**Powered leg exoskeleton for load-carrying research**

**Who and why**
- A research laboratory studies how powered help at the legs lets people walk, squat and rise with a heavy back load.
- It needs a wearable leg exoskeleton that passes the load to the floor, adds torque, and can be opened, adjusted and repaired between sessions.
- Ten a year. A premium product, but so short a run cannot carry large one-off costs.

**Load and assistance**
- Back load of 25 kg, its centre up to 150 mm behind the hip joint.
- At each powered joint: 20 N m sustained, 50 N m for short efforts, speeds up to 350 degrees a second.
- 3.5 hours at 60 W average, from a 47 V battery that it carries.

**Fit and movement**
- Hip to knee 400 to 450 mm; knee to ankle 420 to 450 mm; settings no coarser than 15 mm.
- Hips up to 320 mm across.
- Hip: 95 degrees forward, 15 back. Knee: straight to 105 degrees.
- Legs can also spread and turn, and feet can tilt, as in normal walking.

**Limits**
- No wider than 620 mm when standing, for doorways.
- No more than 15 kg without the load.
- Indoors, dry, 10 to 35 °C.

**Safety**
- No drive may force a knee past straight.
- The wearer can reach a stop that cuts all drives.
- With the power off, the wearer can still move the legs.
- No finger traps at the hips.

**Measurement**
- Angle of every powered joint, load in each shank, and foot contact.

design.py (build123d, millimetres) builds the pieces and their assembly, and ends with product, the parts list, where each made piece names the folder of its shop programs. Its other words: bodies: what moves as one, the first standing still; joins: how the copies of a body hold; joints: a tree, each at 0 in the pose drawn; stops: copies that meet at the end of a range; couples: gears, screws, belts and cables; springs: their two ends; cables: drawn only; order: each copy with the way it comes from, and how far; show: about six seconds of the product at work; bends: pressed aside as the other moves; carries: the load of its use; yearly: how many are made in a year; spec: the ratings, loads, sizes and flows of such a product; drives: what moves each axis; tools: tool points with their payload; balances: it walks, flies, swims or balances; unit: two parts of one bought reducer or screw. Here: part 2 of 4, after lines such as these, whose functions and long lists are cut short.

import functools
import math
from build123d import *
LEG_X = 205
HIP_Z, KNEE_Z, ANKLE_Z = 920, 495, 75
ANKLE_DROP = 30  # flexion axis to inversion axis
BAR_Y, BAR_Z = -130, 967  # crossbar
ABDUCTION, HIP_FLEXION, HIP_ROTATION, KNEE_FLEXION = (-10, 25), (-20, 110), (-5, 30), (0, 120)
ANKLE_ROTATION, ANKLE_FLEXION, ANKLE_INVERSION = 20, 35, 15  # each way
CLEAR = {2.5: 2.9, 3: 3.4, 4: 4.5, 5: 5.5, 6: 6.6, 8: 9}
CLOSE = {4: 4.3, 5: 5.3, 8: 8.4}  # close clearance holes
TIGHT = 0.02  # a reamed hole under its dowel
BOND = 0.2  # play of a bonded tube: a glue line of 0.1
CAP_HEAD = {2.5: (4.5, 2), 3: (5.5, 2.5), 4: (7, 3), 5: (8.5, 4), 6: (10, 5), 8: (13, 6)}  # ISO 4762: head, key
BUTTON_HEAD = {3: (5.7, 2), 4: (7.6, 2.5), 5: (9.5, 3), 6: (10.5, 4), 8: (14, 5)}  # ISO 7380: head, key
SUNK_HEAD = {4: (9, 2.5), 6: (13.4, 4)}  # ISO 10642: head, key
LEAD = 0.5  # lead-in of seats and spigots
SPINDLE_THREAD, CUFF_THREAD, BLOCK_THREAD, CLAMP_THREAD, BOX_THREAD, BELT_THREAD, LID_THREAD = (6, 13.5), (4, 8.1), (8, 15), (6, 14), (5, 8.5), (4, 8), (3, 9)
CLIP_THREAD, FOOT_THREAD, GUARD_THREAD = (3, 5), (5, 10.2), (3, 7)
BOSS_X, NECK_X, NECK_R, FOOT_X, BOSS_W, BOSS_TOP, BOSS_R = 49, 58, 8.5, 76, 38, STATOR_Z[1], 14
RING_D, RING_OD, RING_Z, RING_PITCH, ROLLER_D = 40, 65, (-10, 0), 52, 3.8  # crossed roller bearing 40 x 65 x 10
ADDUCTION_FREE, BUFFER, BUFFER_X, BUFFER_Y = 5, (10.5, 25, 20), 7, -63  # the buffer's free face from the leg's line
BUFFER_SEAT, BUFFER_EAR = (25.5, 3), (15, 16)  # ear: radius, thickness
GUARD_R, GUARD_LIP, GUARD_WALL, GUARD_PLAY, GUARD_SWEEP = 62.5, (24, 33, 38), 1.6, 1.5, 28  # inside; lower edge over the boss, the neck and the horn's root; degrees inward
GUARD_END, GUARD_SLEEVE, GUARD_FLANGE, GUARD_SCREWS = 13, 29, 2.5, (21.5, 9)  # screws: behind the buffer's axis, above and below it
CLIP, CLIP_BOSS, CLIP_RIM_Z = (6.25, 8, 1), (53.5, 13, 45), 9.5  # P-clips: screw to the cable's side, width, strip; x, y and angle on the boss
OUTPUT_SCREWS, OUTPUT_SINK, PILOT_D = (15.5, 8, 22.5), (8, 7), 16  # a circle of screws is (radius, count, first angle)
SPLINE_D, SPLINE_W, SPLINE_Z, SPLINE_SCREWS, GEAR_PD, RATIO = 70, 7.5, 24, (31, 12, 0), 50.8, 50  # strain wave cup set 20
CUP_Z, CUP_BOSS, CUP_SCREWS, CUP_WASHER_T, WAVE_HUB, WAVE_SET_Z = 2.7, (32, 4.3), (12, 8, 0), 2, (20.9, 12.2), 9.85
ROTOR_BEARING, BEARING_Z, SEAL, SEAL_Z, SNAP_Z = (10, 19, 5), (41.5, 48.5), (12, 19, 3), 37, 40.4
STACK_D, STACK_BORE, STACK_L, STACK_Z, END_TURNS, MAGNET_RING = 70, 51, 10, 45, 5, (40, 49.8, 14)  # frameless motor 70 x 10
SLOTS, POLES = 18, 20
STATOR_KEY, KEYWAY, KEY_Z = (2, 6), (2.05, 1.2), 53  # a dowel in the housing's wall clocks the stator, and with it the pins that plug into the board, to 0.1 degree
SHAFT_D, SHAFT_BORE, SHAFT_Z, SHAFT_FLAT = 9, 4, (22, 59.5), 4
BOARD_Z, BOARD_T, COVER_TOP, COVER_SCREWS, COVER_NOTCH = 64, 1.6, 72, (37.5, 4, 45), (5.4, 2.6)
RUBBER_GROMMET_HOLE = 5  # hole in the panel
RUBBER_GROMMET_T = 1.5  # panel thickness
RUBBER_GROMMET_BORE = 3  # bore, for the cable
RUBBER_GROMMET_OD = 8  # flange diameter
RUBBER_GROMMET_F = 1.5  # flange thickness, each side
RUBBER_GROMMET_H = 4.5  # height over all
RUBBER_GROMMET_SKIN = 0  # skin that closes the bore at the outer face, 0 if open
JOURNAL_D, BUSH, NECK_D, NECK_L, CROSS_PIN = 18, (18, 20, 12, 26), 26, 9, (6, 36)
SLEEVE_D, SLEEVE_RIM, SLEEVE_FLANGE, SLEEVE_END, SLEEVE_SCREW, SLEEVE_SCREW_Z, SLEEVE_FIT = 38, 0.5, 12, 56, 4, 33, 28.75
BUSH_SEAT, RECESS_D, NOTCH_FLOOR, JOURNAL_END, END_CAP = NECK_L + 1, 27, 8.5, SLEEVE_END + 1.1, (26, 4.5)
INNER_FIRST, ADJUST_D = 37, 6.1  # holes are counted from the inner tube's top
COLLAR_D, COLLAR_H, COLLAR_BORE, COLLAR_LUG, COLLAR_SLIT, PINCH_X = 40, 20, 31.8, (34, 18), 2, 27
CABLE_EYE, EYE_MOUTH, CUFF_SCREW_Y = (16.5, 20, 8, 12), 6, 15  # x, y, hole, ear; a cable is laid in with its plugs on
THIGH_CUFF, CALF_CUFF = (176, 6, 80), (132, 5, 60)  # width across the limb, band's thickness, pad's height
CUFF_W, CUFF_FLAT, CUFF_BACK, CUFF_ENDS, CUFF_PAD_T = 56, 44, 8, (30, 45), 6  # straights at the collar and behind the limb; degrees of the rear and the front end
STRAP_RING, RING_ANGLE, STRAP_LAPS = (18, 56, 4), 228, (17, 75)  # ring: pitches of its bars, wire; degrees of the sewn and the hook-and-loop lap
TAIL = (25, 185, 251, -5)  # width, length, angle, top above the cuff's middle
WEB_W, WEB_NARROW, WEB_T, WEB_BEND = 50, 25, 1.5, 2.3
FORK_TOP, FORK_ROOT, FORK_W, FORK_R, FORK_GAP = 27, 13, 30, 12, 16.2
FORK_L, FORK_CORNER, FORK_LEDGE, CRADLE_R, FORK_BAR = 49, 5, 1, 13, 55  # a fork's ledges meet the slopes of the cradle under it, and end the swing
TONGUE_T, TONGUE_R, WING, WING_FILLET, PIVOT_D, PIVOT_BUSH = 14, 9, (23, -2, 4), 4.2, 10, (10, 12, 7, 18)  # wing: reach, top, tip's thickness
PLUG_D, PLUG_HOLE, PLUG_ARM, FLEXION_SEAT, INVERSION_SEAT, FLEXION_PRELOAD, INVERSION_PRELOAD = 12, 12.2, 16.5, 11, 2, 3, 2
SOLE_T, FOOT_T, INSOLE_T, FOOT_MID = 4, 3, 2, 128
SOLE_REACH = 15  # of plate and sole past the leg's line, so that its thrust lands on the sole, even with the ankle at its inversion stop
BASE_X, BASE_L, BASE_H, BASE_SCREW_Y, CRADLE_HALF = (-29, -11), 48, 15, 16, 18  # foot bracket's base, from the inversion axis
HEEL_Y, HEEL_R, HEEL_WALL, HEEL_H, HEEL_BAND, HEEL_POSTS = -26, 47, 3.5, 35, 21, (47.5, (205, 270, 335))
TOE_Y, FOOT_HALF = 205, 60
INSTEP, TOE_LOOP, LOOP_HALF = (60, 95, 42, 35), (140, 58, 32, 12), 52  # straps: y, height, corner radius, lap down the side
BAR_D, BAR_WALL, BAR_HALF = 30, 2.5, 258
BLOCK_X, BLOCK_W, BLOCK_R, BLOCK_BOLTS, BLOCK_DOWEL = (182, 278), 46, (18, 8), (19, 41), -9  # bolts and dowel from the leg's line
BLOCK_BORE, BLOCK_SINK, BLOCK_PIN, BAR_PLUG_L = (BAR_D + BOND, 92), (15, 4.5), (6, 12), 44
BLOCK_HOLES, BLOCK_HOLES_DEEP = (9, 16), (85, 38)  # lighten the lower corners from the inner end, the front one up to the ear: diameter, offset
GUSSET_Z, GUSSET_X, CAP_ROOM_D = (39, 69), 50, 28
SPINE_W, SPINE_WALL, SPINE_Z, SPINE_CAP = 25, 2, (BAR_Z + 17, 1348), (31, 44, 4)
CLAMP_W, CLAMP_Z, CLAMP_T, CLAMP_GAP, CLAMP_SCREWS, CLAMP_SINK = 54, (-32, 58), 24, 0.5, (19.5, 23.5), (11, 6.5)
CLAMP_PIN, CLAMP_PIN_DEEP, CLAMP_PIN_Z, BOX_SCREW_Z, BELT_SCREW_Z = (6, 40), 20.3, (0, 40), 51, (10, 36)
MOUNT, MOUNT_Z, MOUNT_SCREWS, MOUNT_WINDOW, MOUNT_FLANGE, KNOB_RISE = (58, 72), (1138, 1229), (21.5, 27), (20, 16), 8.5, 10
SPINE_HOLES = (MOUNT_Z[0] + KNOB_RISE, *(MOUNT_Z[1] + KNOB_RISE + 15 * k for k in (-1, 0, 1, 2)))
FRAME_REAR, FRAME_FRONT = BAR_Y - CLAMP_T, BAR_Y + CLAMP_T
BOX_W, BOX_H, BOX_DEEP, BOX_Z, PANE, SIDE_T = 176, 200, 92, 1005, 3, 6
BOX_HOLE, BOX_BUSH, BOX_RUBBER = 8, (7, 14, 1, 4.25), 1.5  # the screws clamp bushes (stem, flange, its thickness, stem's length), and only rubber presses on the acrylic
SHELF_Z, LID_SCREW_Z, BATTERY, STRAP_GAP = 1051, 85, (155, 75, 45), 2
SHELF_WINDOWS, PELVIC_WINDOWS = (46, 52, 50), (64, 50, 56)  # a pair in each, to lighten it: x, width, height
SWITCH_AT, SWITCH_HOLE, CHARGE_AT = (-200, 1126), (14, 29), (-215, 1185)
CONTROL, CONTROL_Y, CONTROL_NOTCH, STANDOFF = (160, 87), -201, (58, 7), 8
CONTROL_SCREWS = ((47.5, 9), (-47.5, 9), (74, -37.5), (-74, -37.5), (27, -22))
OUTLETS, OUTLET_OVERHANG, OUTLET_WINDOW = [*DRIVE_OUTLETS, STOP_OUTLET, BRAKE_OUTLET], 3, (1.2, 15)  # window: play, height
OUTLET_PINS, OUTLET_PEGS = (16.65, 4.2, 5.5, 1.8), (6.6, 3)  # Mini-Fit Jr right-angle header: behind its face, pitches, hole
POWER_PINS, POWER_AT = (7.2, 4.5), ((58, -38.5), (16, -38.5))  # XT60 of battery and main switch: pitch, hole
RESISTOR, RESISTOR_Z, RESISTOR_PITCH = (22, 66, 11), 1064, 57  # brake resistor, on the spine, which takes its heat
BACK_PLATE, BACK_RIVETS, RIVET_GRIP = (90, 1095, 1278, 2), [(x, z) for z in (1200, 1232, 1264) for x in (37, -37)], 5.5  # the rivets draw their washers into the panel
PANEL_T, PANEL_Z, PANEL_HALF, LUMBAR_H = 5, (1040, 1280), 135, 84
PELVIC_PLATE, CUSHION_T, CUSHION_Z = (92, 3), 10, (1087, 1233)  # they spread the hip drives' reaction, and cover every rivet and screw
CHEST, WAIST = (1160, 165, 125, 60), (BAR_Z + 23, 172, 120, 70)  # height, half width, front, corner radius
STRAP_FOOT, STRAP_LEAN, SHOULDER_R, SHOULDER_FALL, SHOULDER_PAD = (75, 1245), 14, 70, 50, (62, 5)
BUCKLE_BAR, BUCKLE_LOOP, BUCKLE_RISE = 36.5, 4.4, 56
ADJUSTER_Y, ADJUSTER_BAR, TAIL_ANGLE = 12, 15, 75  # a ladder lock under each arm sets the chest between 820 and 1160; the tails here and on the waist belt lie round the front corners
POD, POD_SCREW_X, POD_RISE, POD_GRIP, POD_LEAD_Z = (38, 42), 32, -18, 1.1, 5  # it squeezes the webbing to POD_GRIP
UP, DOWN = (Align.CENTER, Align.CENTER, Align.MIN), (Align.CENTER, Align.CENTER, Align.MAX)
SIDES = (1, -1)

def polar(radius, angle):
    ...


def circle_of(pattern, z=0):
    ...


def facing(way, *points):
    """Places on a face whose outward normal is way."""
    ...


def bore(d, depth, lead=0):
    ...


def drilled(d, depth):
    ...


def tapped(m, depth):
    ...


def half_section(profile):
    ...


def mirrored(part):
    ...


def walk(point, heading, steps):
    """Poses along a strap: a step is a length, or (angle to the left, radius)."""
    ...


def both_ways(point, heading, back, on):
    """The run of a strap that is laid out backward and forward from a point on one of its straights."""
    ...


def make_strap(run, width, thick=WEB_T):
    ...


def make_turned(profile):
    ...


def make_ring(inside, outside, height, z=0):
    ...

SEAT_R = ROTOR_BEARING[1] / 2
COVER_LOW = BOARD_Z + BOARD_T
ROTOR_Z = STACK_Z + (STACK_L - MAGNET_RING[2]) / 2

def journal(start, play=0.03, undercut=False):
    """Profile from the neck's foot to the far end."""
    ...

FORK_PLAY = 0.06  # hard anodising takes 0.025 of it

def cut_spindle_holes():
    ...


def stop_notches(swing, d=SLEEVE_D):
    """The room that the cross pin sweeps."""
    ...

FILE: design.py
def make_collar():
    r, (eye_x, eye_y, eye_d, ear_d) = COLLAR_D / 2, CABLE_EYE
    with BuildPart() as collar:
        with BuildSketch() as outline:
            Circle(r)
            with Locations((-r / 2 + 3.5, 0)):
                RectangleRounded(r + 7, COLLAR_D, 1.5)  # flats for the cross bolt and the cuff
            with Locations((COLLAR_LUG[0] / 2, 0)):
                RectangleRounded(*COLLAR_LUG, 3)
            with Locations((eye_x, eye_y)):
                Circle(ear_d / 2)
            Polygon((0, 0), (eye_x + ear_d / 2, 0), (eye_x + ear_d / 2, eye_y), (0, r), align=None)
            inside = [(eye_x + ear_d / 2, COLLAR_LUG[1] / 2), (eye_x - ear_d / 2, r), (math.sqrt(r ** 2 - COLLAR_LUG[1] ** 2 / 4), -COLLAR_LUG[1] / 2)]
            fillet([outline.vertices().sort_by_distance(p)[0] for p in inside[1:]], 3.2)
            fillet(outline.vertices().sort_by_distance(inside[0])[0], 3.2)
            with Locations((eye_x, eye_y)):
                Circle(eye_d / 2, mode=Mode.SUBTRACT)
                Rectangle(EYE_MOUTH, ear_d, align=(Align.CENTER, Align.MIN), mode=Mode.SUBTRACT)
        extrude(amount=COLLAR_H / 2, both=True)
        with Locations((0, 0, COLLAR_H / 2)):
            bore(COLLAR_BORE, COLLAR_H, LEAD)
        Box(2 * COLLAR_D, COLLAR_SLIT, COLLAR_H, align=(Align.MIN, Align.CENTER, Align.CENTER), mode=Mode.SUBTRACT)
        with facing((0, -1, 0), (0, -r, 0)):
            bore(ADJUST_D, COLLAR_D)
        with facing((0, -1, 0), (PINCH_X, -COLLAR_LUG[1] / 2, 0)):
            bore(CLEAR[5], COLLAR_LUG[1] / 2)
            bore(5, COLLAR_LUG[1] + 1)
        with facing((-1, 0, 0), *[(-r, side * CUFF_SCREW_Y, 0) for side in SIDES]):
            tapped(*CUFF_THREAD)
    return collar.part


def cuff_radii(cuff, out=0):
    """Of the outer and the inner half of a cuff, so far outside its band. Its origin is the middle of the collar's flat."""
    small = (cuff[0] - CUFF_BACK - CUFF_FLAT / 2) / 2 + out
    return small, small + CUFF_FLAT / 2


def cuff_centre(cuff):
    return Vector(-cuff_radii(cuff)[0] - CUFF_BACK, 0)


def band_run(cuff, out):
    (small, large), (rear, front) = cuff_radii(cuff, out), CUFF_ENDS
    return both_ways((out, 0), 90, [CUFF_FLAT / 2, (-90, small), CUFF_BACK, (-rear, large)], [CUFF_FLAT / 2, (front, small)])


def cuff_holes(cuff):
    return [(-cuff[1], side * CUFF_SCREW_Y, 0) for side in SIDES]


def make_cuff_band(cuff):
    thick, head = cuff[1], SUNK_HEAD[4][0]
    with BuildPart() as band:
        add(make_strap(band_run(cuff, -thick / 2), CUFF_W, thick))
        with facing((-1, 0, 0), *cuff_holes(cuff)):
            bore(CLEAR[4], thick, (head - CLEAR[4]) / 2)
    return band.part


def make_thigh_cuff():
    return make_cuff_band(THIGH_CUFF)


def make_calf_cuff():
    return make_cuff_band(CALF_CUFF)


RING_LOOP, LAP = (STRAP_RING[2] + WEB_T) / 2, WEB_T + 0.2
STRAP_WINDOW = (COLLAR_D + 1, COLLAR_H + 1)


def ring_radius(cuff):
    """From the cuff's centre to the bars of its ring."""
    return math.hypot(cuff_radii(cuff, WEB_T / 2)[1] + RING_LOOP, 2)


def cuff_strap_run(cuff):
    """From the ring, where it is sewn, over the band and round the limb, through the ring and back on itself, where hook and loop closes it."""
    (small, large), bars = cuff_radii(cuff, WEB_T / 2), ring_radius(cuff)
    gap, ahead, back = (math.degrees(a) for a in (math.asin(STRAP_RING[0] / 2 / bars), math.asin(2 / bars), math.acos((large + LAP - RING_LOOP) / bars)))
    fall = bars * math.sin(math.radians(back))
    end = lambda turn, angle, lap: [CUFF_FLAT / 2, (90 * turn, small), CUFF_BACK, (turn * (angle - gap - ahead), large), 2, (-turn * (180 + back - ahead), RING_LOOP), fall, (-turn * lap, large + LAP)]
    return both_ways((WEB_T / 2, 0), 90, end(-1, 270 - RING_ANGLE, STRAP_LAPS[0]), end(1, RING_ANGLE - 90, STRAP_LAPS[1]))


def make_cuff_strap(cuff):
    """Its window goes over the collar, so that it is captive once the band is screwed on."""
    with BuildPart() as strap:
        add(make_strap(cuff_strap_run(cuff), WEB_W))
        with BuildSketch(Plane.YZ):
            RectangleRounded(*STRAP_WINDOW, 1)
        extrude(amount=WEB_T, mode=Mode.SUBTRACT)
    return strap.part


def cuff_pad_run(cuff):
    return band_run(cuff, -cuff[1] - CUFF_PAD_T / 2)


TAIL_R = cuff_radii(THIGH_CUFF, 1.5 * WEB_T + LAP)[1]
TAIL_RUN = (polar(TAIL_R, TAIL[2]), TAIL[2] + 90, [(round(math.degrees(TAIL[0] / TAIL_R)), TAIL_R)])


def make_thigh_strap():
    return make_cuff_strap(THIGH_CUFF)


def make_calf_strap():
    return make_cuff_strap(CALF_CUFF)


def make_thigh_pad():
    return make_strap(cuff_pad_run(THIGH_CUFF), THIGH_CUFF[2], CUFF_PAD_T)


def make_calf_pad():
    return make_strap(cuff_pad_run(CALF_CUFF), CALF_CUFF[2], CUFF_PAD_T)


def make_strap_tail():
    return make_strap(TAIL_RUN, TAIL[1])


EAR_FACE, EAR_Y = BUFFER_X + BUFFER[2] - BUFFER_SEAT[1], BUFFER_Y - BAR_Y
GUARD_HOLES = [(EAR_FACE, EAR_Y - GUARD_SCREWS[0], side * GUARD_SCREWS[1]) for side in SIDES]


def make_right_hip_block():
    """Origin on the crossbar's axis, above the leg's line. The ear in front holds the adduction buffer."""
    inner, outer, half, (r, thick) = BLOCK_X[0] - LEG_X, BLOCK_X[1] - LEG_X, BLOCK_W / 2, BUFFER_EAR
    with BuildPart() as block:
        with BuildSketch(Plane.YZ.offset(inner)) as section:
            Rectangle(BLOCK_W, BLOCK_W)
            fillet(section.vertices().group_by(Axis.Y)[-1], BLOCK_R[0])
            fillet(section.vertices().group_by(Axis.Y)[0], BLOCK_R[1])
        extrude(amount=outer - inner)
        with BuildSketch(Plane.YZ.offset(EAR_FACE)):
            Polygon((half - BLOCK_R[1], -half), (EAR_Y, -r), (EAR_Y, r), (half - BLOCK_R[0], half), align=None)
            with Locations((EAR_Y, 0)):
                Circle(r)
        extrude(amount=thick)
        with facing((-1, 0, 0), (EAR_FACE, EAR_Y, 0)):
            bore(*BUFFER_SEAT)
        with facing((-1, 0, 0), *GUARD_HOLES):
            tapped(*GUARD_THREAD)
        with facing((-1, 0, 0), (inner, 0, 0)):
            bore(*BLOCK_BORE, LEAD)
        for side, depth in zip((-1, 1), BLOCK_HOLES_DEEP):
            with facing((-1, 0, 0), (inner, side * BLOCK_HOLES[1], -BLOCK_HOLES[1])):
                drilled(BLOCK_HOLES[0], depth)
        with Locations(*[(x, 0, half) for x in BLOCK_BOLTS]):
            bore(CLOSE[8], BLOCK_W)
            bore(*BLOCK_SINK)
        with facing((0, 0, -1), (BLOCK_DOWEL, 0, -half)):
            bore(BLOCK_PIN[0] + 0.1, half)
    return block.part


def make_left_hip_block():
    return mirrored(make_right_hip_block())


def guard_section(radius, end, sweep):
    """Seen from behind, about the abduction axis."""
    with BuildSketch() as sketch:
        Circle(radius)
        Polygon((0, 0), (0, 2 * radius), polar(2 * radius, 90 + sweep), align=None, mode=Mode.INTERSECT)
        Rectangle(end, radius, align=Align.MIN)
    return sketch.sketch


def make_right_finger_guard():
    """Origin on the abduction axis, under the buffer."""
    rear, front, neck = -FOOT_X - GUARD_PLAY - BUFFER_Y, -BOSS_X + GUARD_PLAY - BUFFER_Y, -NECK_X - GUARD_PLAY - BUFFER_Y
    height, ring, (behind, pitch), lug = BAR_Z - HIP_Z, GUARD_SLEEVE / 2 + GUARD_WALL, GUARD_SCREWS, 4
    with BuildPart() as guard:
        with BuildSketch(Plane.XZ.offset(-front - GUARD_WALL)):
            add(guard_section(GUARD_R + GUARD_WALL, GUARD_END + GUARD_WALL, GUARD_SWEEP))
        extrude(amount=front - rear + 2 * GUARD_WALL)
        with BuildSketch(Plane.XZ.offset(-front)):
            add(guard_section(GUARD_R, GUARD_END, 2 * GUARD_SWEEP))
        extrude(amount=front - rear, mode=Mode.SUBTRACT)
        for radius, y in zip(GUARD_LIP, (rear - GUARD_WALL, neck, front)):
            with facing((0, -1, 0), (0, y, 0)):
                bore(2 * radius, FOOT_X)
        with BuildSketch(Plane.YZ.offset(EAR_FACE)):
            with Locations((0, height)):
                Circle(ring)
        extrude(amount=GUARD_END - EAR_FACE)
        with BuildSketch(Plane.YZ.offset(EAR_FACE)):
            with Locations((0, height)):
                RectangleRounded(behind + lug, 2 * (pitch + lug), lug - 0.5, align=(Align.MAX, Align.CENTER))
        extrude(amount=-GUARD_FLANGE)
        with facing((1, 0, 0), (EAR_FACE, 0, height)):
            bore(GUARD_SLEEVE, EAR_FACE - GUARD_END)
        with facing((1, 0, 0), *[(x, y - EAR_Y, z + height) for x, y, z in GUARD_HOLES]):
            bore(CLEAR[3], GUARD_FLANGE)
    return guard.part


def make_left_finger_guard():
    return mirrored(make_right_finger_guard())


PAD_Y = BAR_Z - BLOCK_W / 2 - HIP_Z  # the pivot housing's top, above the abduction axis
PAD_Z = -BAR_Y - FOOT_X  # the crossbar, along the abduction spindle


def make_right_pivot_housing():
    """z runs backward along the abduction axis, y up."""
    r = SLEEVE_D / 2
    with BuildPart() as housing:
        with Locations((0, 0, SLEEVE_RIM)):
            Cylinder(r, GUSSET_Z[1] - SLEEVE_RIM, align=UP)
        with BuildSketch(Plane.XY.offset(GUSSET_Z[0])) as gusset:
            Polygon(polar(r, -60), (GUSSET_X, PAD_Y - 21), (GUSSET_X, PAD_Y), (-r, PAD_Y), (-r, 0), align=None)
            fillet(gusset.vertices().sort_by_distance((GUSSET_X, PAD_Y - 21))[0], 5)
        extrude(amount=GUSSET_Z[1] - GUSSET_Z[0])
        with facing((0, 0, -1), (0, 0, SLEEVE_RIM)):
            bore(RECESS_D, BUSH_SEAT - SLEEVE_RIM)
        with facing((0, 0, -1), (0, 0, BUSH_SEAT)):
            bore(BUSH[1], SLEEVE_END, 0.8)
        with Locations((0, 0, GUSSET_Z[1])):
            bore(CAP_ROOM_D, GUSSET_Z[1] - SLEEVE_END)
        with Locations((0, 0, SLEEVE_END)):
            bore(BUSH[1], 1, 0.8)
        extrude(stop_notches(ABDUCTION), amount=NOTCH_FLOOR - SLEEVE_RIM, mode=Mode.SUBTRACT)
        with facing((0, 1, 0), *[(x, PAD_Y, PAD_Z) for x in BLOCK_BOLTS]):
            tapped(*BLOCK_THREAD)
        with facing((0, 1, 0), (BLOCK_DOWEL, PAD_Y, PAD_Z)):
            bore(BLOCK_PIN[0] - TIGHT, BLOCK_PIN[1] / 2)
            drilled(BLOCK_PIN[0] - 0.2, BLOCK_PIN[1] / 2 + 1)
    return housing.part


def make_left_pivot_housing():
    return mirrored(make_right_pivot_housing())


# ---------------------------------------------------------------- ankle and foot
def plug_length(seat, preload):
    return FORK_ROOT + seat - WING[1] + preload


def slope(swing, half):
    """Half of a cradle's top: the line on which the fork's ledge lies at full swing."""
    height = lambda u: (FORK_LEDGE - u * math.sin(math.radians(swing))) / math.cos(math.radians(swing))
    return [(half, height(half)), (FORK_R / 2, height(FORK_R / 2))]


def both_sides(half):
    return [*half, *[(-u, v) for u, v in half[::-1]]]


def tongue(foot):
    """The hub and the two wings on which the plugs press; foot: where their undersides run into the body."""
    reach, top, tip = WING
    with BuildSketch() as sketch:
        Polygon(*both_sides([foot, (reach, top - tip), (reach, top)]), align=None)
        Circle(TONGUE_R)
        fillet([sketch.vertices().sort_by_distance((side * TONGUE_R, top))[0] for side in SIDES], WING_FILLET)
    return sketch.sketch


def fork_cheeks(pivot):
    with BuildSketch(Plane.XZ) as cheeks:
        with Locations((0, pivot)):
            Circle(FORK_R)
            Rectangle(2 * FORK_R, FORK_R, align=(Align.CENTER, Align.MIN))
    return cheeks.sketch


def plug_seats(pivot):
    return [(side * PLUG_ARM, 0, pivot + FORK_ROOT) for side in SIDES]


def cut_gap(pivot, seat):
    with facing((0, 1, 0), (0, FORK_W / 2, pivot)):
        bore(PIVOT_D, FORK_W)
    with Locations((0, 0, pivot + FORK_ROOT)):
        Box(FORK_L, FORK_GAP, FORK_W, align=DOWN, mode=Mode.SUBTRACT)
    with facing((0, 0, -1), *plug_seats(pivot)):
        bore(PLUG_HOLE, seat)


def make_ankle_fork():
    """The pivot runs along y; the cross pin along x."""
    with BuildPart() as fork:
        revolve(half_section(journal([(0, 0)], FORK_PLAY)), Axis.Z)
        with BuildSketch():
            RectangleRounded(FORK_L, FORK_W, FORK_CORNER)
        extrude(amount=FORK_LEDGE - FORK_TOP)
        extrude(fork_cheeks(-FORK_TOP), amount=FORK_W / 2, both=True)
        cut_gap(-FORK_TOP, FLEXION_SEAT)
        cut_spindle_holes()
    return fork.part


def make_ankle_link():
    """Origin on the flexion axis, which is x."""
    half, waist = FORK_W / 2, -CRADLE_R - 3
    with BuildPart() as link:
        with BuildSketch(Plane.YZ):
            Polygon(*both_sides([(half, FORK_LEDGE - ANKLE_DROP), *slope(ANKLE_FLEXION, half)]), align=None)
            Circle(CRADLE_R, mode=Mode.SUBTRACT)
        extrude(amount=FORK_L / 2, both=True)
        with BuildSketch(Plane.YZ) as wings:
            add(tongue((half, waist + 2)))
            with Locations((0, waist)):
                Rectangle(FORK_W, 6)
            fillet([wings.vertices().sort_by_distance((side * half, waist + 2))[0] for side in SIDES], WING_FILLET)
        extrude(amount=TONGUE_T / 2, both=True)
        extrude(fork_cheeks(-ANKLE_DROP), amount=half, both=True)
        cut_gap(-ANKLE_DROP, INVERSION_SEAT)
        for side in SIDES:
            with facing((side, 0, 0), (side * TONGUE_T / 2, 0, 0)):
                bore(PIVOT_BUSH[1], TONGUE_T, LEAD)
    return link.part


FOOT_TOP = SOLE_T + FOOT_T
BASE_Z = FOOT_TOP - ANKLE_Z + ANKLE_DROP


def make_foot_bracket():
    """Origin on the inversion axis, which is y."""
    (inner, outer), under = BASE_X, -CRADLE_R - 6
    with BuildPart() as bracket:
        with BuildSketch(Plane.XZ) as arm:
            bends = [(outer, under - 2), (CRADLE_HALF, under + 4), (inner, -12)]
            Polygon((outer, BASE_Z), *bends[:2], *both_sides(slope(ANKLE_INVERSION, CRADLE_HALF)), bends[2], (inner, BASE_Z), align=None)
            fillet([arm.vertices().sort_by_distance(p)[0] for p in bends], 8)
            Circle(CRADLE_R, mode=Mode.SUBTRACT)
        extrude(amount=FORK_W / 2, both=True)
        with BuildSketch(Plane.XZ):
            add(tongue((CRADLE_R, -CRADLE_R - 1)))
            Polygon((inner, under), (-CRADLE_R, under), (-CRADLE_R, WING[1] - WING[2]), (-WING[0], WING[1]), (inner, WING[1] + inner + WING[0]), align=None)  # the inner wing stands on the arm
        extrude(amount=TONGUE_T / 2, both=True)
        with Locations(((inner + outer) / 2, 0, BASE_Z)):
            Box(outer - inner, BASE_L, BASE_H, align=UP)
        for side in SIDES:
            with facing((0, side, 0), (0, side * TONGUE_T / 2, 0)):
                bore(PIVOT_BUSH[1], TONGUE_T, LEAD)
        with facing((0, 0, -1), *[((inner + outer) / 2, side * BASE_SCREW_Y, BASE_Z) for side in SIDES]):
            tapped(*FOOT_THREAD)
    return bracket.part


def make_centring_plug(length):
    with BuildPart() as spring:
        Cylinder(PLUG_D / 2, length, align=UP)
    return spring.part


def make_ankle_spring():
    return make_centring_plug(plug_length(FLEXION_SEAT, FLEXION_PRELOAD))


def make_inversion_spring():
    return make_centring_plug(plug_length(INVERSION_SEAT, INVERSION_PRELOAD))


EAR_X = LEG_X - FOOT_MID + sum(BASE_X) / 2
BASE_HOLES = [(EAR_X, side * BASE_SCREW_Y) for side in SIDES]
HEEL_HOLES = [(x, y + HEEL_Y) for x, y in (polar(HEEL_POSTS[0], a) for a in HEEL_POSTS[1])]


def foot_outline():
    heel, ear = HEEL_R + 7, LEG_X - FOOT_MID + SOLE_REACH
    points = [(-heel, HEEL_Y - heel), (heel, HEEL_Y - heel), (heel, HEEL_Y + 1), (ear, HEEL_Y + 1), (ear, 28), (FOOT_HALF, 44), (FOOT_HALF, TOE_Y), (-FOOT_HALF, TOE_Y), (-FOOT_HALF, 44), (-heel, 10)]
    with BuildSketch() as sketch:
        Polygon(*points, align=None)
        for k, radius in ((0, heel), (1, heel), (3, 4), (4, 12), (5, 12), (6, 50), (7, 40), (8, 40), (9, 40)):
            fillet(sketch.vertices().sort_by_distance(points[k])[0], radius)
    return sketch.sketch


def make_foot_plate():
    """Flat, and turned over for the left foot, as are sole and insole."""
    with BuildPart() as plate:
        with BuildSketch():
            add(foot_outline())
            with Locations(*[(side * LOOP_HALF, y) for side in SIDES for y in (INSTEP[0], TOE_LOOP[0])]):
                RectangleRounded(5, WEB_NARROW + 2, 1, mode=Mode.SUBTRACT)
            with Locations(*BASE_HOLES):
                Circle(CLEAR[5] / 2, mode=Mode.SUBTRACT)
            with Locations(*HEEL_HOLES):
                Circle(1.9, mode=Mode.SUBTRACT)
            with Locations((0, 180)):
                SlotOverall(64, 24, mode=Mode.SUBTRACT)  # lightening
        extrude(amount=FOOT_T / 2, both=True)
    return plate.part


def make_sole():
    with BuildPart() as sole:
        with BuildSketch():
            add(foot_outline())
            with Locations((0, INSTEP[0]), (0, TOE_LOOP[0])):
                RectangleRounded(2 * LOOP_HALF + 5, WEB_NARROW + 2, 1, mode=Mode.SUBTRACT)
            with Locations(*BASE_HOLES):
                Circle(5.5, mode=Mode.SUBTRACT)
            with Locations(*HEEL_HOLES):
                Circle(3.8, mode=Mode.SUBTRACT)
        extrude(amount=SOLE_T / 2, both=True)
    return sole.part


def make_insole():
    with BuildPart() as insole:
        with BuildSketch():
            with Locations((0, (HEEL_Y + TOE_Y - 48) / 2)):
                SlotCenterToCenter(TOE_Y - 48 - HEEL_Y, 2 * HEEL_R - 10, rotation=90)
        extrude(amount=INSOLE_T / 2, both=True)
    return insole.part


def make_heel_cup():
    """Origin at the heel's centre, on the foot plate."""
    with BuildPart() as cup:
        with BuildSketch(Plane.XY.offset(HEEL_H - HEEL_BAND)):
            SlotArc(Edge.make_circle(HEEL_R - HEEL_WALL / 2, start_angle=170, end_angle=370), HEEL_WALL)
        extrude(amount=HEEL_BAND)
        with Locations(*[polar(HEEL_POSTS[0], a) for a in HEEL_POSTS[1]]):
            Cylinder(4.5, HEEL_H - 8, align=UP)
        with facing((0, 0, -1), *[polar(HEEL_POSTS[0], a) for a in HEEL_POSTS[1]]):
            bore(2.7, 12)
    return cup.part


def lapped_run(half, low, bend, top, radius, down):
    """A loop whose outer end laps its top and runs on down one side, held by hook and loop."""
    lap, rise = WEB_T + 0.2, top - low - bend - radius
    across = 2 * (half - radius) - lap
    return both_ways((0, low), 0, [half - bend, (-90, bend), rise, (-90, radius), across - 2], [half - bend, (90, bend), rise, (90, radius + lap), across, (90, radius + lap), down])


def foot_loop_run(loop):
    """Under the foot plate and up through its slots."""
    return lapped_run(LOOP_HALF, SOLE_T - WEB_T / 2, WEB_BEND, *loop[1:])


def make_instep_strap():
    return make_strap(foot_loop_run(INSTEP), WEB_NARROW)


def make_toe_strap():
    return make_strap(foot_loop_run(TOE_LOOP), WEB_NARROW)


# ---------------------------------------------------------------- back frame, box and harness
def make_crossbar():
    with BuildPart() as bar:
        with BuildSketch(Plane.YZ):
            Circle(BAR_D / 2)
            Circle(BAR_D / 2 - BAR_WALL, mode=Mode.SUBTRACT)
        extrude(amount=BAR_HALF, both=True)
        with Locations(*[(side * (LEG_X + x), 0, BAR_D / 2) for side in SIDES for x in BLOCK_BOLTS]):
            bore(CLOSE[8], BAR_D)
        with facing((0, 1, 0), (0, BAR_D / 2, 0)):
            bore(ADJUST_D, BAR_D)
    return bar.part


BAR_PLUG = [(0, 0), ((BAR_D - BOND) / 2 - BAR_WALL, 0, LEAD), ((BAR_D - BOND) / 2 - BAR_WALL, BAR_PLUG_L, LEAD), (0, BAR_PLUG_L)]
BAR_PLUG_HOLES = [(BAR_PLUG[1][0], 0, BAR_HALF - LEG_X - x) for x in BLOCK_BOLTS]


def make_crossbar_plug():
    """Fills the crossbar's end, so that the block's bolts clamp solid metal."""
    with BuildPart() as plug:
        revolve(half_section(BAR_PLUG), Axis.Z)
        with facing((1, 0, 0), *BAR_PLUG_HOLES):
            bore(CLEAR[8], BAR_D)
    return plug.part


RESISTOR_SCREWS = [RESISTOR_Z + side * RESISTOR_PITCH / 2 for side in SIDES]


def make_spine():
    with BuildPart() as spine:
        with BuildSketch():
            RectangleRounded(SPINE_W, SPINE_W, SPINE_WALL + 0.5)
            RectangleRounded(SPINE_W - 2 * SPINE_WALL, SPINE_W - 2 * SPINE_WALL, 0.5, mode=Mode.SUBTRACT)
        extrude(amount=SPINE_Z[1] - SPINE_Z[0])
        with facing((0, 1, 0), (0, SPINE_W / 2, BAR_Z + CLAMP_PIN_Z[1] - SPINE_Z[0])):
            bore(ADJUST_D, SPINE_W)
        with facing((1, 0, 0), *[(SPINE_W / 2, 0, z - SPINE_Z[0]) for z in SPINE_HOLES]):
            bore(ADJUST_D, SPINE_W / 2)
        with facing((1, 0, 0), *[(SPINE_W / 2, 0, z - SPINE_Z[0]) for z in RESISTOR_SCREWS]):
            bore(3, SPINE_WALL)
    return spine.part


def make_spine_cap():
    width, height, top = SPINE_CAP
    with BuildPart() as cap:
        with BuildSketch(Plane.XY.offset(top)):
            RectangleRounded(width, width, 4)
        extrude(amount=-height)
        fillet(cap.edges().group_by(Axis.Z)[-1], 2)
        with BuildSketch():
            RectangleRounded(SPINE_W + 0.3, SPINE_W + 0.3, 2)
        extrude(amount=-height, mode=Mode.SUBTRACT)
    return cap.part


CLAMP_HOLES = [(a * CLAMP_SCREWS[0], b * CLAMP_SCREWS[1]) for a in SIDES for b in SIDES]
SPINE_FLOOR = SPINE_Z[0] - BAR_Z


def clamp_half():
    """y runs up the spine, z from the crossbar's axis to the outer face."""
    low, high = CLAMP_Z
    with BuildPart() as half:
        with BuildSketch(Plane.XY.offset(CLAMP_GAP / 2)):
            with Locations((0, (low + high) / 2)):
                RectangleRounded(CLAMP_W, high - low, 4)
        extrude(amount=CLAMP_T - CLAMP_GAP / 2)
        Cylinder(BAR_D / 2, CLAMP_W, rotation=(0, 90, 0), mode=Mode.SUBTRACT)
        with BuildSketch():
            with Locations((0, SPINE_FLOOR)):
                Rectangle(SPINE_W + 0.1, high, align=(Align.CENTER, Align.MIN))
            with Locations(*[(side * (SPINE_W / 2 - 1.95), SPINE_FLOOR + 1.5) for side in SIDES]):
                Circle(2.5)  # corner reliefs
        extrude(amount=SPINE_W / 2, mode=Mode.SUBTRACT)
        with facing((0, 0, -1), *[(0, y, 0) for y in CLAMP_PIN_Z]):
            bore(ADJUST_D, CLAMP_PIN_DEEP)
    return half.part


def make_rear_clamp():
    with BuildPart() as clamp:
        add(clamp_half())
        with Locations(*[(x, y, CLAMP_T) for x, y in CLAMP_HOLES]):
            bore(CLEAR[6], CLAMP_T)
            bore(*CLAMP_SINK)
        with Locations(*[(side * CLAMP_SCREWS[0], BOX_SCREW_Z, CLAMP_T) for side in SIDES]):
            tapped(*BOX_THREAD)
    return clamp.part


BELT_HOLES = [(side * CLAMP_SCREWS[0], y) for side in SIDES for y in BELT_SCREW_Z]


def make_front_clamp():
    with BuildPart() as clamp:
        add(clamp_half())
        with facing((0, 0, -1), *[(x, y, CLAMP_GAP / 2) for x, y in CLAMP_HOLES]):
            tapped(*CLAMP_THREAD)
        with Locations(*[(x, y, CLAMP_T) for x, y in BELT_HOLES]):
            tapped(*BELT_THREAD)
    return clamp.part


MOUNT_HOLES = [(a * MOUNT_SCREWS[0], b * MOUNT_SCREWS[1]) for a in SIDES for b in SIDES]


def make_spine_mount():
    width, height = MOUNT
    with BuildPart() as mount:
        with BuildSketch(Plane.XZ.offset(CLAMP_T), Plane.XZ.offset(MOUNT_FLANGE - CLAMP_T)):
            RectangleRounded(width, height, 4)
        extrude(amount=-MOUNT_FLANGE)
        Box(SPINE_W + 9, 2 * CLAMP_T - 2, height)
        with Locations((0, 0, KNOB_RISE)):
            Box(width / 2, 2 * CLAMP_T - 2, 16, align=(Align.MIN, Align.CENTER, Align.CENTER))
        with BuildSketch():
            RectangleRounded(SPINE_W + 0.5, SPINE_W + 0.5, 2)
        extrude(amount=height, both=True, mode=Mode.SUBTRACT)
        with BuildSketch(Plane.XZ):
            RectangleRounded(*MOUNT_WINDOW, 4)
        extrude(amount=CLAMP_T, mode=Mode.SUBTRACT)
        with facing((0, -1, 0), *[(x, -CLAMP_T, z) for x, z in MOUNT_HOLES]):
            bore(6, 2 * CLAMP_T)  # M5 inserts, at the front or the rear
        with facing((1, 0, 0), (width / 2, 0, KNOB_RISE)):
            bore(7, width / 2)  # M6 insert
    return mount.part


BOX_MID, BOX_IN, TRAY_DEEP = BOX_Z + BOX_H / 2, BOX_W - 2 * SIDE_T, BOX_DEEP - PANE
BOX_REAR, TRAY_Y, SIDE_Y = FRAME_REAR - BOX_DEEP, FRAME_REAR - PANE - TRAY_DEEP / 2, FRAME_REAR - BOX_DEEP / 2
LID_HOLES = [(a * (BOX_W - SIDE_T) / 2, b * LID_SCREW_Z) for a in SIDES for b in SIDES]


def make_pane(width, height, thick, holes=(), slots=()):
    with BuildPart() as pane:
        with BuildSketch():
            Rectangle(width, height)
            for x, y, d in holes:
                with Locations((x, y)):
                    Circle(d / 2, mode=Mode.SUBTRACT)
            for x, y, w, h in slots:
                with Locations((x, y)):
                    RectangleRounded(w, h, 1, mode=Mode.SUBTRACT)
        extrude(amount=thick)
    return pane.part


BOX_HOLES = [(x, MOUNT_Z[0] + z) for x, z in MOUNT_HOLES] + [(side * CLAMP_SCREWS[0], BAR_Z + BOX_SCREW_Z) for side in SIDES]
CONTROL_TOP = BOX_Z + PANE + STANDOFF + BOARD_T


def mini_fit(columns):
    """Height and width of a Mini-Fit Jr of two rows; length of its socket, and mated."""
    return 9.6, 1.2 + columns * OUTLET_PINS[1], 12.8, 23.6


def make_box_wall():
    play, high = OUTLET_WINDOW
    windows = [(x, CONTROL_TOP + (high - play) / 2 - BOX_MID, mini_fit(columns)[1] + play, high) for x, columns in OUTLETS]
    return make_pane(BOX_IN, BOX_H, PANE, [(x, z - BOX_MID, BOX_HOLE) for x, z in BOX_HOLES], windows)


BOX_BUSH_SECTION = [(CLOSE[5] / 2, 0), (BOX_BUSH[0] / 2, 0, 0.3), (BOX_BUSH[0] / 2, BOX_BUSH[3]), (BOX_BUSH[1] / 2, BOX_BUSH[3]), (BOX_BUSH[1] / 2, sum(BOX_BUSH[2:])), (CLOSE[5] / 2, sum(BOX_BUSH[2:]))]


def make_box_bush():
    return make_turned(BOX_BUSH_SECTION)


def make_box_top():
    return make_pane(BOX_IN, TRAY_DEEP, PANE, slots=[(side * x, 0, 3, 40) for side in SIDES for x in (50, 58, 66)])  # vents


def make_box_floor():
    return make_pane(BOX_IN, TRAY_DEEP, PANE, [(x, y + CONTROL_Y - TRAY_Y, CLEAR[3]) for x, y in CONTROL_SCREWS], [(x, 0, 3, 40) for x in (-40, -32, 32, 40)])


def window_pair(x, width, height):
    with BuildSketch() as sketch:
        with Locations((x, 0), (-x, 0)):
            RectangleRounded(width, height, 12)
    return sketch.sketch


def make_box_shelf():
    """Origin under the battery's middle; the strap lies in its two notches."""
    with BuildPart() as shelf:
        with BuildSketch():
            with Locations((0, STRAP_GAP / 2)):
                Rectangle(BOX_IN, BATTERY[1] + STRAP_GAP)
            with Locations(*[(0, side * (BATTERY[1] / 2 + STRAP_GAP)) for side in SIDES]):
                RectangleRounded(WEB_NARROW + 3, 2 * (STRAP_GAP + WEB_T), 1, mode=Mode.SUBTRACT)
            add(window_pair(*SHELF_WINDOWS), mode=Mode.SUBTRACT)
        extrude(amount=SIDE_T)
    return shelf.part


BATTERY_RUN = lapped_run((BATTERY[1] + WEB_T) / 2, -WEB_T / 2, WEB_BEND, SIDE_T + BATTERY[2] + WEB_T / 2, 4 + WEB_T / 2, 20)


def make_battery_strap():
    return make_strap(BATTERY_RUN, WEB_NARROW)

def make_box_lid():
    return make_pane(BOX_W, BOX_H, PANE, [(x, y, CLEAR[3]) for x, y in LID_HOLES])


def make_box_side(holes=(), slots=()):
    """x runs forward."""
    with BuildPart() as side:
        add(make_pane(BOX_DEEP, BOX_H, SIDE_T, holes, slots))
        with facing((-1, 0, 0), *[(-BOX_DEEP / 2, b * LID_SCREW_Z, SIDE_T / 2) for b in SIDES]):
            tapped(*LID_THREAD)
    return side.part


def make_left_box_side():
    return make_box_side(slots=[(x, SHELF_Z - 14 - BOX_MID, 4.5, 18) for x in (-24, -14, -4, 6)])  # let the buzzer's sound out


def make_right_box_side():
    return make_box_side([(CHARGE_AT[0] - SIDE_Y, CHARGE_AT[1] - BOX_MID, 12.2)], [(SWITCH_AT[0] - SIDE_Y, SWITCH_AT[1] - BOX_MID, *SWITCH_HOLE)])


OUTLET_FACE = CONTROL[1] / 2 + OUTLET_OVERHANG


def make_controller_board():
    with BuildPart() as board:
        with BuildSketch():
            RectangleRounded(*CONTROL, 2)
            with Locations((0, CONTROL[1] / 2)):
                RectangleRounded(CONTROL_NOTCH[0], 2 * CONTROL_NOTCH[1], 2, mode=Mode.SUBTRACT)  # clears the box's foot screws
            with Locations(*CONTROL_SCREWS):
                Circle(1.6, mode=Mode.SUBTRACT)
            for x, columns in OUTLETS:
                with Locations((x, OUTLET_FACE - OUTLET_PINS[0])), GridLocations(*OUTLET_PINS[1:3], columns, 2):
                    Circle(OUTLET_PINS[3] / 2, mode=Mode.SUBTRACT)
                with Locations((x, OUTLET_FACE - OUTLET_PEGS[0])), GridLocations(2 * OUTLET_PINS[1], 1, 2 if columns > 2 else 1, 1):
                    Circle(OUTLET_PEGS[1] / 2, mode=Mode.SUBTRACT)
            with Locations(*POWER_AT), GridLocations(POWER_PINS[0], 1, 2, 1):
                Circle(POWER_PINS[1] / 2, mode=Mode.SUBTRACT)
        extrude(amount=BOARD_T)
    return board.part


PLATE_SCREW_AT = [(x, MOUNT_Z[1] + z) for x, z in MOUNT_HOLES]


def make_back_plate():
    """x across and y as the height above the floor, as on the back panel."""
    width, low, high, thick = BACK_PLATE
    with BuildPart() as plate:
        with BuildSketch():
            with Locations((0, (low + high) / 2)):
                RectangleRounded(width, high - low, 10)
            with Locations(*PLATE_SCREW_AT):
                Circle(CLEAR[5] / 2, mode=Mode.SUBTRACT)
            with Locations(*BACK_RIVETS):
                Circle(2.05, mode=Mode.SUBTRACT)
        extrude(amount=thick)
    return plate.part


def make_back_panel():
    low, high = PANEL_Z
    with BuildPart() as panel:
        with BuildSketch() as outline:
            half = [(PANEL_HALF - 30, low), (PANEL_HALF, CHEST[0] - 40), (PANEL_HALF, CHEST[0] + 40), (PANEL_HALF - 20, high)]
            Polygon(*half, *[(-x, y) for x, y in half[::-1]], align=None)
            fillet(outline.vertices(), 18)
            with Locations(*PLATE_SCREW_AT):
                Circle(5.5, mode=Mode.SUBTRACT)
            with Locations(*BACK_RIVETS):
                Circle(2.05, mode=Mode.SUBTRACT)
        extrude(amount=PANEL_T)
    return panel.part


def lumbar_plate(height, thick, hole=0, windows=None):
    """As wide as the waist belt's straight back."""
    with BuildPart() as plate:
        with BuildSketch():
            RectangleRounded(2 * (WAIST[1] - WAIST[3]), height, 25)
            if hole:
                with Locations(*[(x, y + BAR_Z - WAIST[0]) for x, y in BELT_HOLES]):
                    Circle(hole / 2, mode=Mode.SUBTRACT)
            if windows:
                add(window_pair(*windows), mode=Mode.SUBTRACT)
        extrude(amount=thick)
    return plate.part


def make_pelvic_plate():
    return lumbar_plate(*PELVIC_PLATE, CLEAR[4], PELVIC_WINDOWS)


def make_lumbar_pad():
    return lumbar_plate(LUMBAR_H, PANEL_T, 11)


def make_back_cushion():
    return lumbar_plate(LUMBAR_H, CUSHION_T)


def buckle_loop(turn, lap=18):
    """Round the buckle's bar and back onto the strap, where it is sewn or lies loose."""
    slope, ease = 25, 6
    fall = BUCKLE_LOOP * (1 + math.cos(math.radians(slope))) - LOOP_LAP - ease * (1 - math.cos(math.radians(slope)))
    return [(turn * (180 + slope), BUCKLE_LOOP), fall / math.sin(math.radians(slope)), (-turn * slope, ease), lap]


def loose_tail(turn, straight, corner):
    """Through an adjuster, back along the straight that the strap came by, and on round its corner."""
    used = -walk((0, 0), 0, buckle_loop(turn)[:-1])[-1][0].X
    return [*buckle_loop(turn, straight - used), (turn * TAIL_ANGLE, corner + LOOP_LAP)]


def waist_run(rear):
    _, half, front, r = WAIST
    side = lambda turn: [half - r, (90 * turn, r), front - rear - 2 * r, (90 * turn, r), half - r - BUCKLE_BAR]
    return both_ways((0, rear), 0, [*side(-1), *buckle_loop(1)], [*side(1), *loose_tail(-1, half - r - BUCKLE_BAR, r)])


def chest_anchor_run(rear):
    _, half, _, r = CHEST
    side = lambda turn: [half - r, (90 * turn, r), ADJUSTER_Y - ADJUSTER_BAR - rear - r, *buckle_loop(-turn)]
    return both_ways((0, rear), 0, side(-1), side(1))


def chest_run():
    """The right half of the front: sewn at the buckle, loose through the ladder lock; it is turned over for the left."""
    _, half, front, r = CHEST
    straight = front - r - ADJUSTER_Y - ADJUSTER_BAR
    return both_ways((half - r, front), 0, [half - r - BUCKLE_BAR, *buckle_loop(-1)], [0, (-90, r), straight, *loose_tail(1, straight, r)])


LOOP_LAP = WEB_T + 0.5
PANEL_REAR, BELT_REAR = FRAME_FRONT + BACK_PLATE[3], FRAME_FRONT + PELVIC_PLATE[1]
STRAP_Y, STRAP_FRONT = PANEL_REAR - WEB_T / 2, CHEST[2] - WEB_T
WAIST_RUN, CHEST_RUN, CHEST_ANCHOR_RUN = waist_run(BELT_REAR + WEB_T / 2), chest_run(), chest_anchor_run(PANEL_REAR + PANEL_T + WEB_T / 2)
SHOULDER_RISE = BUCKLE_RISE + BUCKLE_BAR + 40
_crown = walk((STRAP_Y, SHOULDER_RISE), 90, [(-90 - SHOULDER_FALL, SHOULDER_R), (SHOULDER_FALL - 90, 60)])[-1][0]
_slope = (STRAP_FRONT - _crown.X) / math.cos(math.radians(SHOULDER_FALL))
_drop = _crown.Y - _slope * math.sin(math.radians(SHOULDER_FALL)) - (CHEST[0] - 18 - STRAP_FOOT[1]) / math.cos(math.radians(STRAP_LEAN))
SHOULDER_RUN = both_ways((STRAP_Y, SHOULDER_RISE - 20), 90, [20, *buckle_loop(-1)], [20, (-90 - SHOULDER_FALL, SHOULDER_R), _slope, (SHOULDER_FALL - 90, 60), _drop])
ANCHOR_RUN = ((STRAP_Y, -40), 90, [40 + BUCKLE_RISE - BUCKLE_BAR, *buckle_loop(1)])
_under = (WEB_T + SHOULDER_PAD[1]) / 2
SHOULDER_PAD_RUN = ((STRAP_Y + _under, SHOULDER_RISE - 35), 90, [35, (-90 - SHOULDER_FALL, SHOULDER_R - _under), 80])


WAIST_HOLES = [(x, BELT_REAR, y + BAR_Z - WAIST[0]) for x, y in BELT_HOLES]


def make_waist_belt():
    with BuildPart() as belt:
        add(make_strap(WAIST_RUN, WEB_W))
        with facing((0, -1, 0), *WAIST_HOLES):
            bore(CLEAR[4], WEB_T)
    return belt.part


def make_chest_strap():
    return make_strap(CHEST_RUN, WEB_W)


def make_chest_anchor():
    return make_strap(CHEST_ANCHOR_RUN, WEB_W)


def make_shoulder_strap():
    return make_strap(SHOULDER_RUN, WEB_W)


def make_strap_anchor():
    return make_strap(ANCHOR_RUN, WEB_W)


def make_shoulder_pad():
    return make_strap(SHOULDER_PAD_RUN, *SHOULDER_PAD)


def make_stop_pod():
    """Stands on the shoulder strap's outer face; the lead leaves toward -y."""
    width, height = POD
    with BuildPart() as pod:
        with BuildSketch():
            RectangleRounded(width, width, 9)
        extrude(amount=height)
        fillet(pod.edges().group_by(Axis.Z)[-1], 2)
        with BuildSketch():
            SlotCenterToCenter(2 * POD_SCREW_X, 11)
        extrude(amount=11)
        with Locations(*[(side * POD_SCREW_X, 0, 0) for side in SIDES]):
            Cylinder(5.5, POD_GRIP, align=DOWN)
        with BuildSketch():
            RectangleRounded(width - 5, width - 5, 6.5)
        extrude(amount=height - 2, mode=Mode.SUBTRACT)
        with Locations((0, 0, height)):
            bore(16.2, 2)
        with facing((0, -1, 0), (0, -width / 2, POD_LEAD_Z)):
            bore(4, 3)
        with facing((0, 0, -1), *[(side * POD_SCREW_X, 0, -POD_GRIP) for side in SIDES]):
            bore(2.7, 11)
    return pod.part


def make_pod_back():
    with BuildPart() as back:
        with BuildSketch():
            RectangleRounded(2 * POD_SCREW_X + 12, 24, 8)
            with Locations(*[(side * POD_SCREW_X, 0) for side in SIDES]):
                Circle(2, mode=Mode.SUBTRACT)
        extrude(amount=4)
    return back.part


# ---------------------------------------------------------------- bought pieces
def hexagon(across_flats, z):
    with BuildSketch(Plane.XY.offset(z)) as sketch:
        RegularPolygon(across_flats / 2, 6, major_radius=False)
    return sketch.sketch


def shank(m, length):
    return [(0, -length), (m / 2, -length, min(0.12 * m, 0.6))]


def make_keyed(profile, key, deep):
    with BuildPart() as screw:
        revolve(half_section(profile), Axis.Z)
        extrude(hexagon(key, profile[-1][1]), amount=-deep, mode=Mode.SUBTRACT)
    return screw.part


@functools.cache
def make_cap_screw(m, length):
    head, key = CAP_HEAD[m]
    return make_keyed([*shank(m, length), (m / 2, 0), (head / 2, 0), (head / 2, m, 0.1 * m), (0, m)], key, 0.55 * m)


@functools.cache
def make_button_screw(m, length):
    (head, key), high = BUTTON_HEAD[m], 0.55 * m
    return make_keyed([*shank(m, length), (m / 2, 0), (head / 2, 0), (head / 2, 0.15 * high), (0.45 * head, 0.4 * high), (0.34 * head, 0.8 * high), (0.62 * key, high), (0, high)], key, 0.6 * high)


def make_sunk_screw(m, length):
    head, key = SUNK_HEAD[m]
    return make_keyed([*shank(m, length), (m / 2, (m - head) / 2), (head / 2, 0), (0, 0)], key, 0.43 * m)


def make_set_screw():
    return make_keyed([*shank(3, 6), (1.5, 0), (0, 0)], 1.5, 1.6)


def make_pivot_screw():
    """ISO 7379 10 x 30; the shoulder ends on z = 0."""
    return make_keyed([(0, -13), (4, -13, 0.75), (4, -2.8), (3.1, -2.8), (3.1, 0), (PIVOT_D / 2 - 0.01, 0, 0.3), (PIVOT_D / 2 - 0.01, FORK_W), (8, FORK_W), (8, FORK_W + 7, 0.6), (0, FORK_W + 7)], 5, 4.2)


def make_tapping_screw():
    with BuildPart() as screw:
        revolve(half_section([(0, -13), (0.35, -13), (1.75, -10.2), (1.75, 0), (3.3, 0), (3.3, 1.6), (2.25, 2.9), (0, 2.9)]), Axis.Z)
        with Locations((0, 0, 2.9)):
            Box(3.6, 0.8, 3, mode=Mode.SUBTRACT)
            Box(0.8, 3.6, 3, mode=Mode.SUBTRACT)
    return screw.part


@functools.cache
def make_nut(m, flats, high, top=0):
    with BuildPart() as nut:
        extrude(hexagon(flats, 0), amount=high)
        if top:
            Cylinder(0.47 * flats, top, align=UP)
        Hole(m / 2)
    return nut.part


def make_standoff():
    flats = 5.5
    with BuildPart() as standoff:
        Cylinder(0.59 * flats, STANDOFF, align=UP)
        chamfer(standoff.edges().filter_by(GeomType.CIRCLE), 0.08 * flats)  # turned ends, which cut the hexagon's corners
        with BuildSketch():
            RegularPolygon(flats / 2, 6, major_radius=False, rotation=30)
        extrude(amount=STANDOFF, mode=Mode.INTERSECT)
        with Locations((0, 0, 0), (0, 0, STANDOFF / 2)):
            Cylinder(1.5, STANDOFF / 2, align=UP, mode=Mode.SUBTRACT)
    return standoff.part


def make_dowel(d, length):
    return make_turned([(0, 0), (d / 2, 0, 0.1 * d), (d / 2, length, 0.1 * d), (0, length)])


def make_rivet(grip):
    return make_turned([(0, -grip - 2.4), (2, -grip - 1.8), (3.5, -grip), (2, -grip), (2, 0), (3.5, 0), (2, 1.8), (0, 2.4)])


def make_bush(size):
    d, outside, length, flange = size
    return make_turned([(d / 2, 1 - length), (outside / 2, 1 - length, 0.3), (outside / 2, 0), (flange / 2, 0), (flange / 2, 1), (d / 2, 1, 0.6)])


def make_roller_outer():
    width, p, r = RING_Z[1] - RING_Z[0], RING_PITCH / 2 + 0.25, RING_OD / 2
    mid, v = width / 2, ROLLER_D * 0.707
    return make_turned([(p, 0), (r, 0, LEAD), (r, mid - 0.2), (r - 0.4, mid - 0.2), (r - 0.4, mid + 0.2), (r, mid + 0.2), (r, width, LEAD), (p, width), (p, mid + v), (p + v, mid), (p, mid - v)])


def make_roller_inner():
    """The row of crossed rollers is one ridge on this ring."""
    width, p = RING_Z[1] - RING_Z[0], RING_PITCH / 2
    mid, v = width / 2, ROLLER_D * 0.707
    return make_turned([(RING_D / 2, 0, LEAD), (p - 0.25, 0), (p - 0.25, mid - v), (p, mid - v), (p + v, mid), (p, mid + v), (p - 0.25, mid + v), (p - 0.25, width), (RING_D / 2, width, LEAD)])


def make_circular_spline():
    with BuildPart() as ring:
        revolve(half_section([(0.501 * GEAR_PD, 0), (SPLINE_D / 2, 0, 0.7), (SPLINE_D / 2, SPLINE_W, 0.7), (0.501 * GEAR_PD, SPLINE_W)]), Axis.Z)
        with Locations(*circle_of(SPLINE_SCREWS)):
            Hole(1.75)
    return ring.part


def make_flexspline():
    r, low, boss = 0.4965 * GEAR_PD, CUP_Z - SPLINE_Z, CUP_BOSS[0] / 2
    with BuildPart() as cup:
        revolve(half_section([(PILOT_D / 2, low, 0.3), (boss, low), (boss, low + 0.3), (r - 0.3, low + 0.3, 2.1), (r - 0.3, -0.6), (r, 0), (r, SPLINE_W), (r - 0.9, SPLINE_W), (r - 0.9, low + 0.9, 1.8),
                              (boss, low + 0.9), (boss, low + CUP_BOSS[1]), (PILOT_D / 2, low + CUP_BOSS[1])]), Axis.Z)
        with Locations(*circle_of(CUP_SCREWS)):
            Hole(1.75)
    return cup.part


def make_wave_generator():
    race, (hub, top), r = 0.41 * GEAR_PD, WAVE_HUB, 0.475 * GEAR_PD
    with BuildPart() as plug:
        revolve(half_section([(SHAFT_D / 2, 0), (r, 0), (r, 7.2), (race + 1.4, 7.2), (race + 1.4, 3.7), (race - 1.4, 3.7), (race - 1.4, 7.2), (hub / 2, 7.2), (hub / 2, top), (SHAFT_D / 2, top, 0.3)]), Axis.Z)
        with Locations((0, 0, 3.7)):
            with PolarLocations(race, 23):
                Sphere(1.78)
        for way in ((1, 0, 0), (0, -1, 0)):
            with facing(way, Vector(way) * hub / 2 + Vector(0, 0, WAVE_SET_Z)):
                bore(3, hub / 2)
    return plug.part


def make_motor_stack():
    with BuildPart() as stack:
        add(make_ring(STACK_BORE, STACK_D, STACK_L))
        with PolarLocations(STACK_BORE / 2, SLOTS):
            Box(2.4, 1.2, STACK_L, align=UP, mode=Mode.SUBTRACT)  # slot mouths
        with PolarLocations(STACK_D / 2, 1, -180 / SLOTS):
            Box(2 * KEYWAY[1], KEYWAY[0], STACK_L, align=UP, mode=Mode.SUBTRACT)  # keyway, behind a tooth
    return stack.part


def make_motor_windings():
    inner, outer = STACK_BORE / 2 + 1.3, STACK_D / 2 - 2
    with BuildPart() as windings:
        for base, way in ((0, -1), (STACK_L, 1)):
            tip = base + way * END_TURNS
            revolve(half_section([(inner, base), (outer, base), (outer, tip, 1.5), (inner, tip, 1.5)]), Axis.Z)
            with Locations((0, 0, tip)):
                with PolarLocations((inner + outer) / 2, SLOTS):
                    Box(9, 0.97, 1.5 * END_TURNS, mode=Mode.SUBTRACT)  # between the coils
    return windings.part


PIN_Z = STACK_Z + STACK_L + END_TURNS


def make_motor_pin(size):
    _, d, _ = size
    return make_turned([(0, PIN_Z), (d / 2, PIN_Z), (d / 2, COVER_LOW + 0.4, d / 4), (0, COVER_LOW + 0.4)])


def make_pin_socket(size):
    """Its spring fingers are left out."""
    (_, pin, d), low, top = size, BOARD_Z - 2, COVER_LOW + 0.5
    return make_turned([(pin / 2, low, 0.3), (d / 2, low), (d / 2, COVER_LOW), (d / 2 + 0.3, COVER_LOW), (d / 2 + 0.3, top), (pin / 2, top)])


def make_motor_rotor():
    inside, outside, length = MAGNET_RING
    with BuildPart() as rotor:
        add(make_ring(inside, outside, length, ROTOR_Z - STACK_Z))
        with PolarLocations(outside / 2, POLES):
            Box(5.4, 0.5, 3 * length, mode=Mode.SUBTRACT)  # between the magnets
    return rotor.part


def make_ball_inner():
    d, _, width = ROTOR_BEARING
    return make_turned([(d / 2, 0, 0.3), (6.45, 0), (6.45, width), (d / 2, width, 0.3)])


def make_ball_outer():
    width = ROTOR_BEARING[2]
    return make_turned([(8.05, 0), (SEAT_R, 0, 0.3), (SEAT_R, width, 0.3), (8.05, width), (8.05, width - 0.3), (6.5, width - 0.3), (6.5, 0.3), (8.05, 0.3)])


def make_lip_seal(size):
    inside, outside, width = size
    return make_turned([(inside / 2, 0.6), (inside / 2 + 1, 0.6), (inside / 2 + 1.6, width - 0.8), (outside / 2 - 0.8, width - 0.8), (outside / 2 - 0.8, 0), (outside / 2, 0), (outside / 2, width, 0.3), (inside / 2 + 0.8, width), (inside / 2, 1.2)])


def make_open_ring(inside, outside, thick, gap):
    with BuildPart() as ring:
        add(make_ring(inside, outside, thick))
        Box(outside, gap, 3 * thick, align=(Align.MIN, Align.CENTER, Align.CENTER), mode=Mode.SUBTRACT)
    return ring.part


def clip_centre(d):
    """Of the cable in a P-clip: x and z."""
    return CLIP[0] + d / 2, d / 2 + CLIP[2]


def make_p_clip(d):
    """Origin under its screw; the cable runs along y."""
    _, width, strip = CLIP
    with BuildPart() as clip:
        with BuildSketch(Plane.XZ):
            with Locations((-width / 2, 0)):
                Rectangle(clip_centre(d)[0] + width / 2, 2 * strip, align=(Align.MIN, Align.MIN))
            with Locations(clip_centre(d)):
                Circle(d / 2 + strip)
                Circle(d / 2, mode=Mode.SUBTRACT)
        extrude(amount=width / 2, both=True)
        Hole(CLEAR[3] / 2)
    return clip.part


def make_rubber_grommet_grommet():
    with BuildPart() as grommet:
        with Locations((0, 0, RUBBER_GROMMET_F / 2), (0, 0, -RUBBER_GROMMET_T - RUBBER_GROMMET_F / 2)):
            Cylinder(RUBBER_GROMMET_OD / 2, RUBBER_GROMMET_F)
        fillet(grommet.edges(), 0.4 * RUBBER_GROMMET_F)
        with Locations((0, 0, -RUBBER_GROMMET_T / 2)):
            Cylinder(RUBBER_GROMMET_HOLE / 2, RUBBER_GROMMET_T)  # the groove that the panel sits in
        with Locations((0, 0, RUBBER_GROMMET_F - RUBBER_GROMMET_SKIN)):
            Cylinder(RUBBER_GROMMET_BORE / 2, RUBBER_GROMMET_H - RUBBER_GROMMET_SKIN, align=(Align.CENTER, Align.CENTER, Align.MAX), mode=Mode.SUBTRACT)
        rims = grommet.edges().filter_by(GeomType.CIRCLE).filter_by(lambda e: abs(e.radius - RUBBER_GROMMET_BORE / 2) < 0.01).sort_by(Axis.Z)
        fillet(rims[:1] if RUBBER_GROMMET_SKIN else rims, 0.2 * RUBBER_GROMMET_F)
    return grommet.part
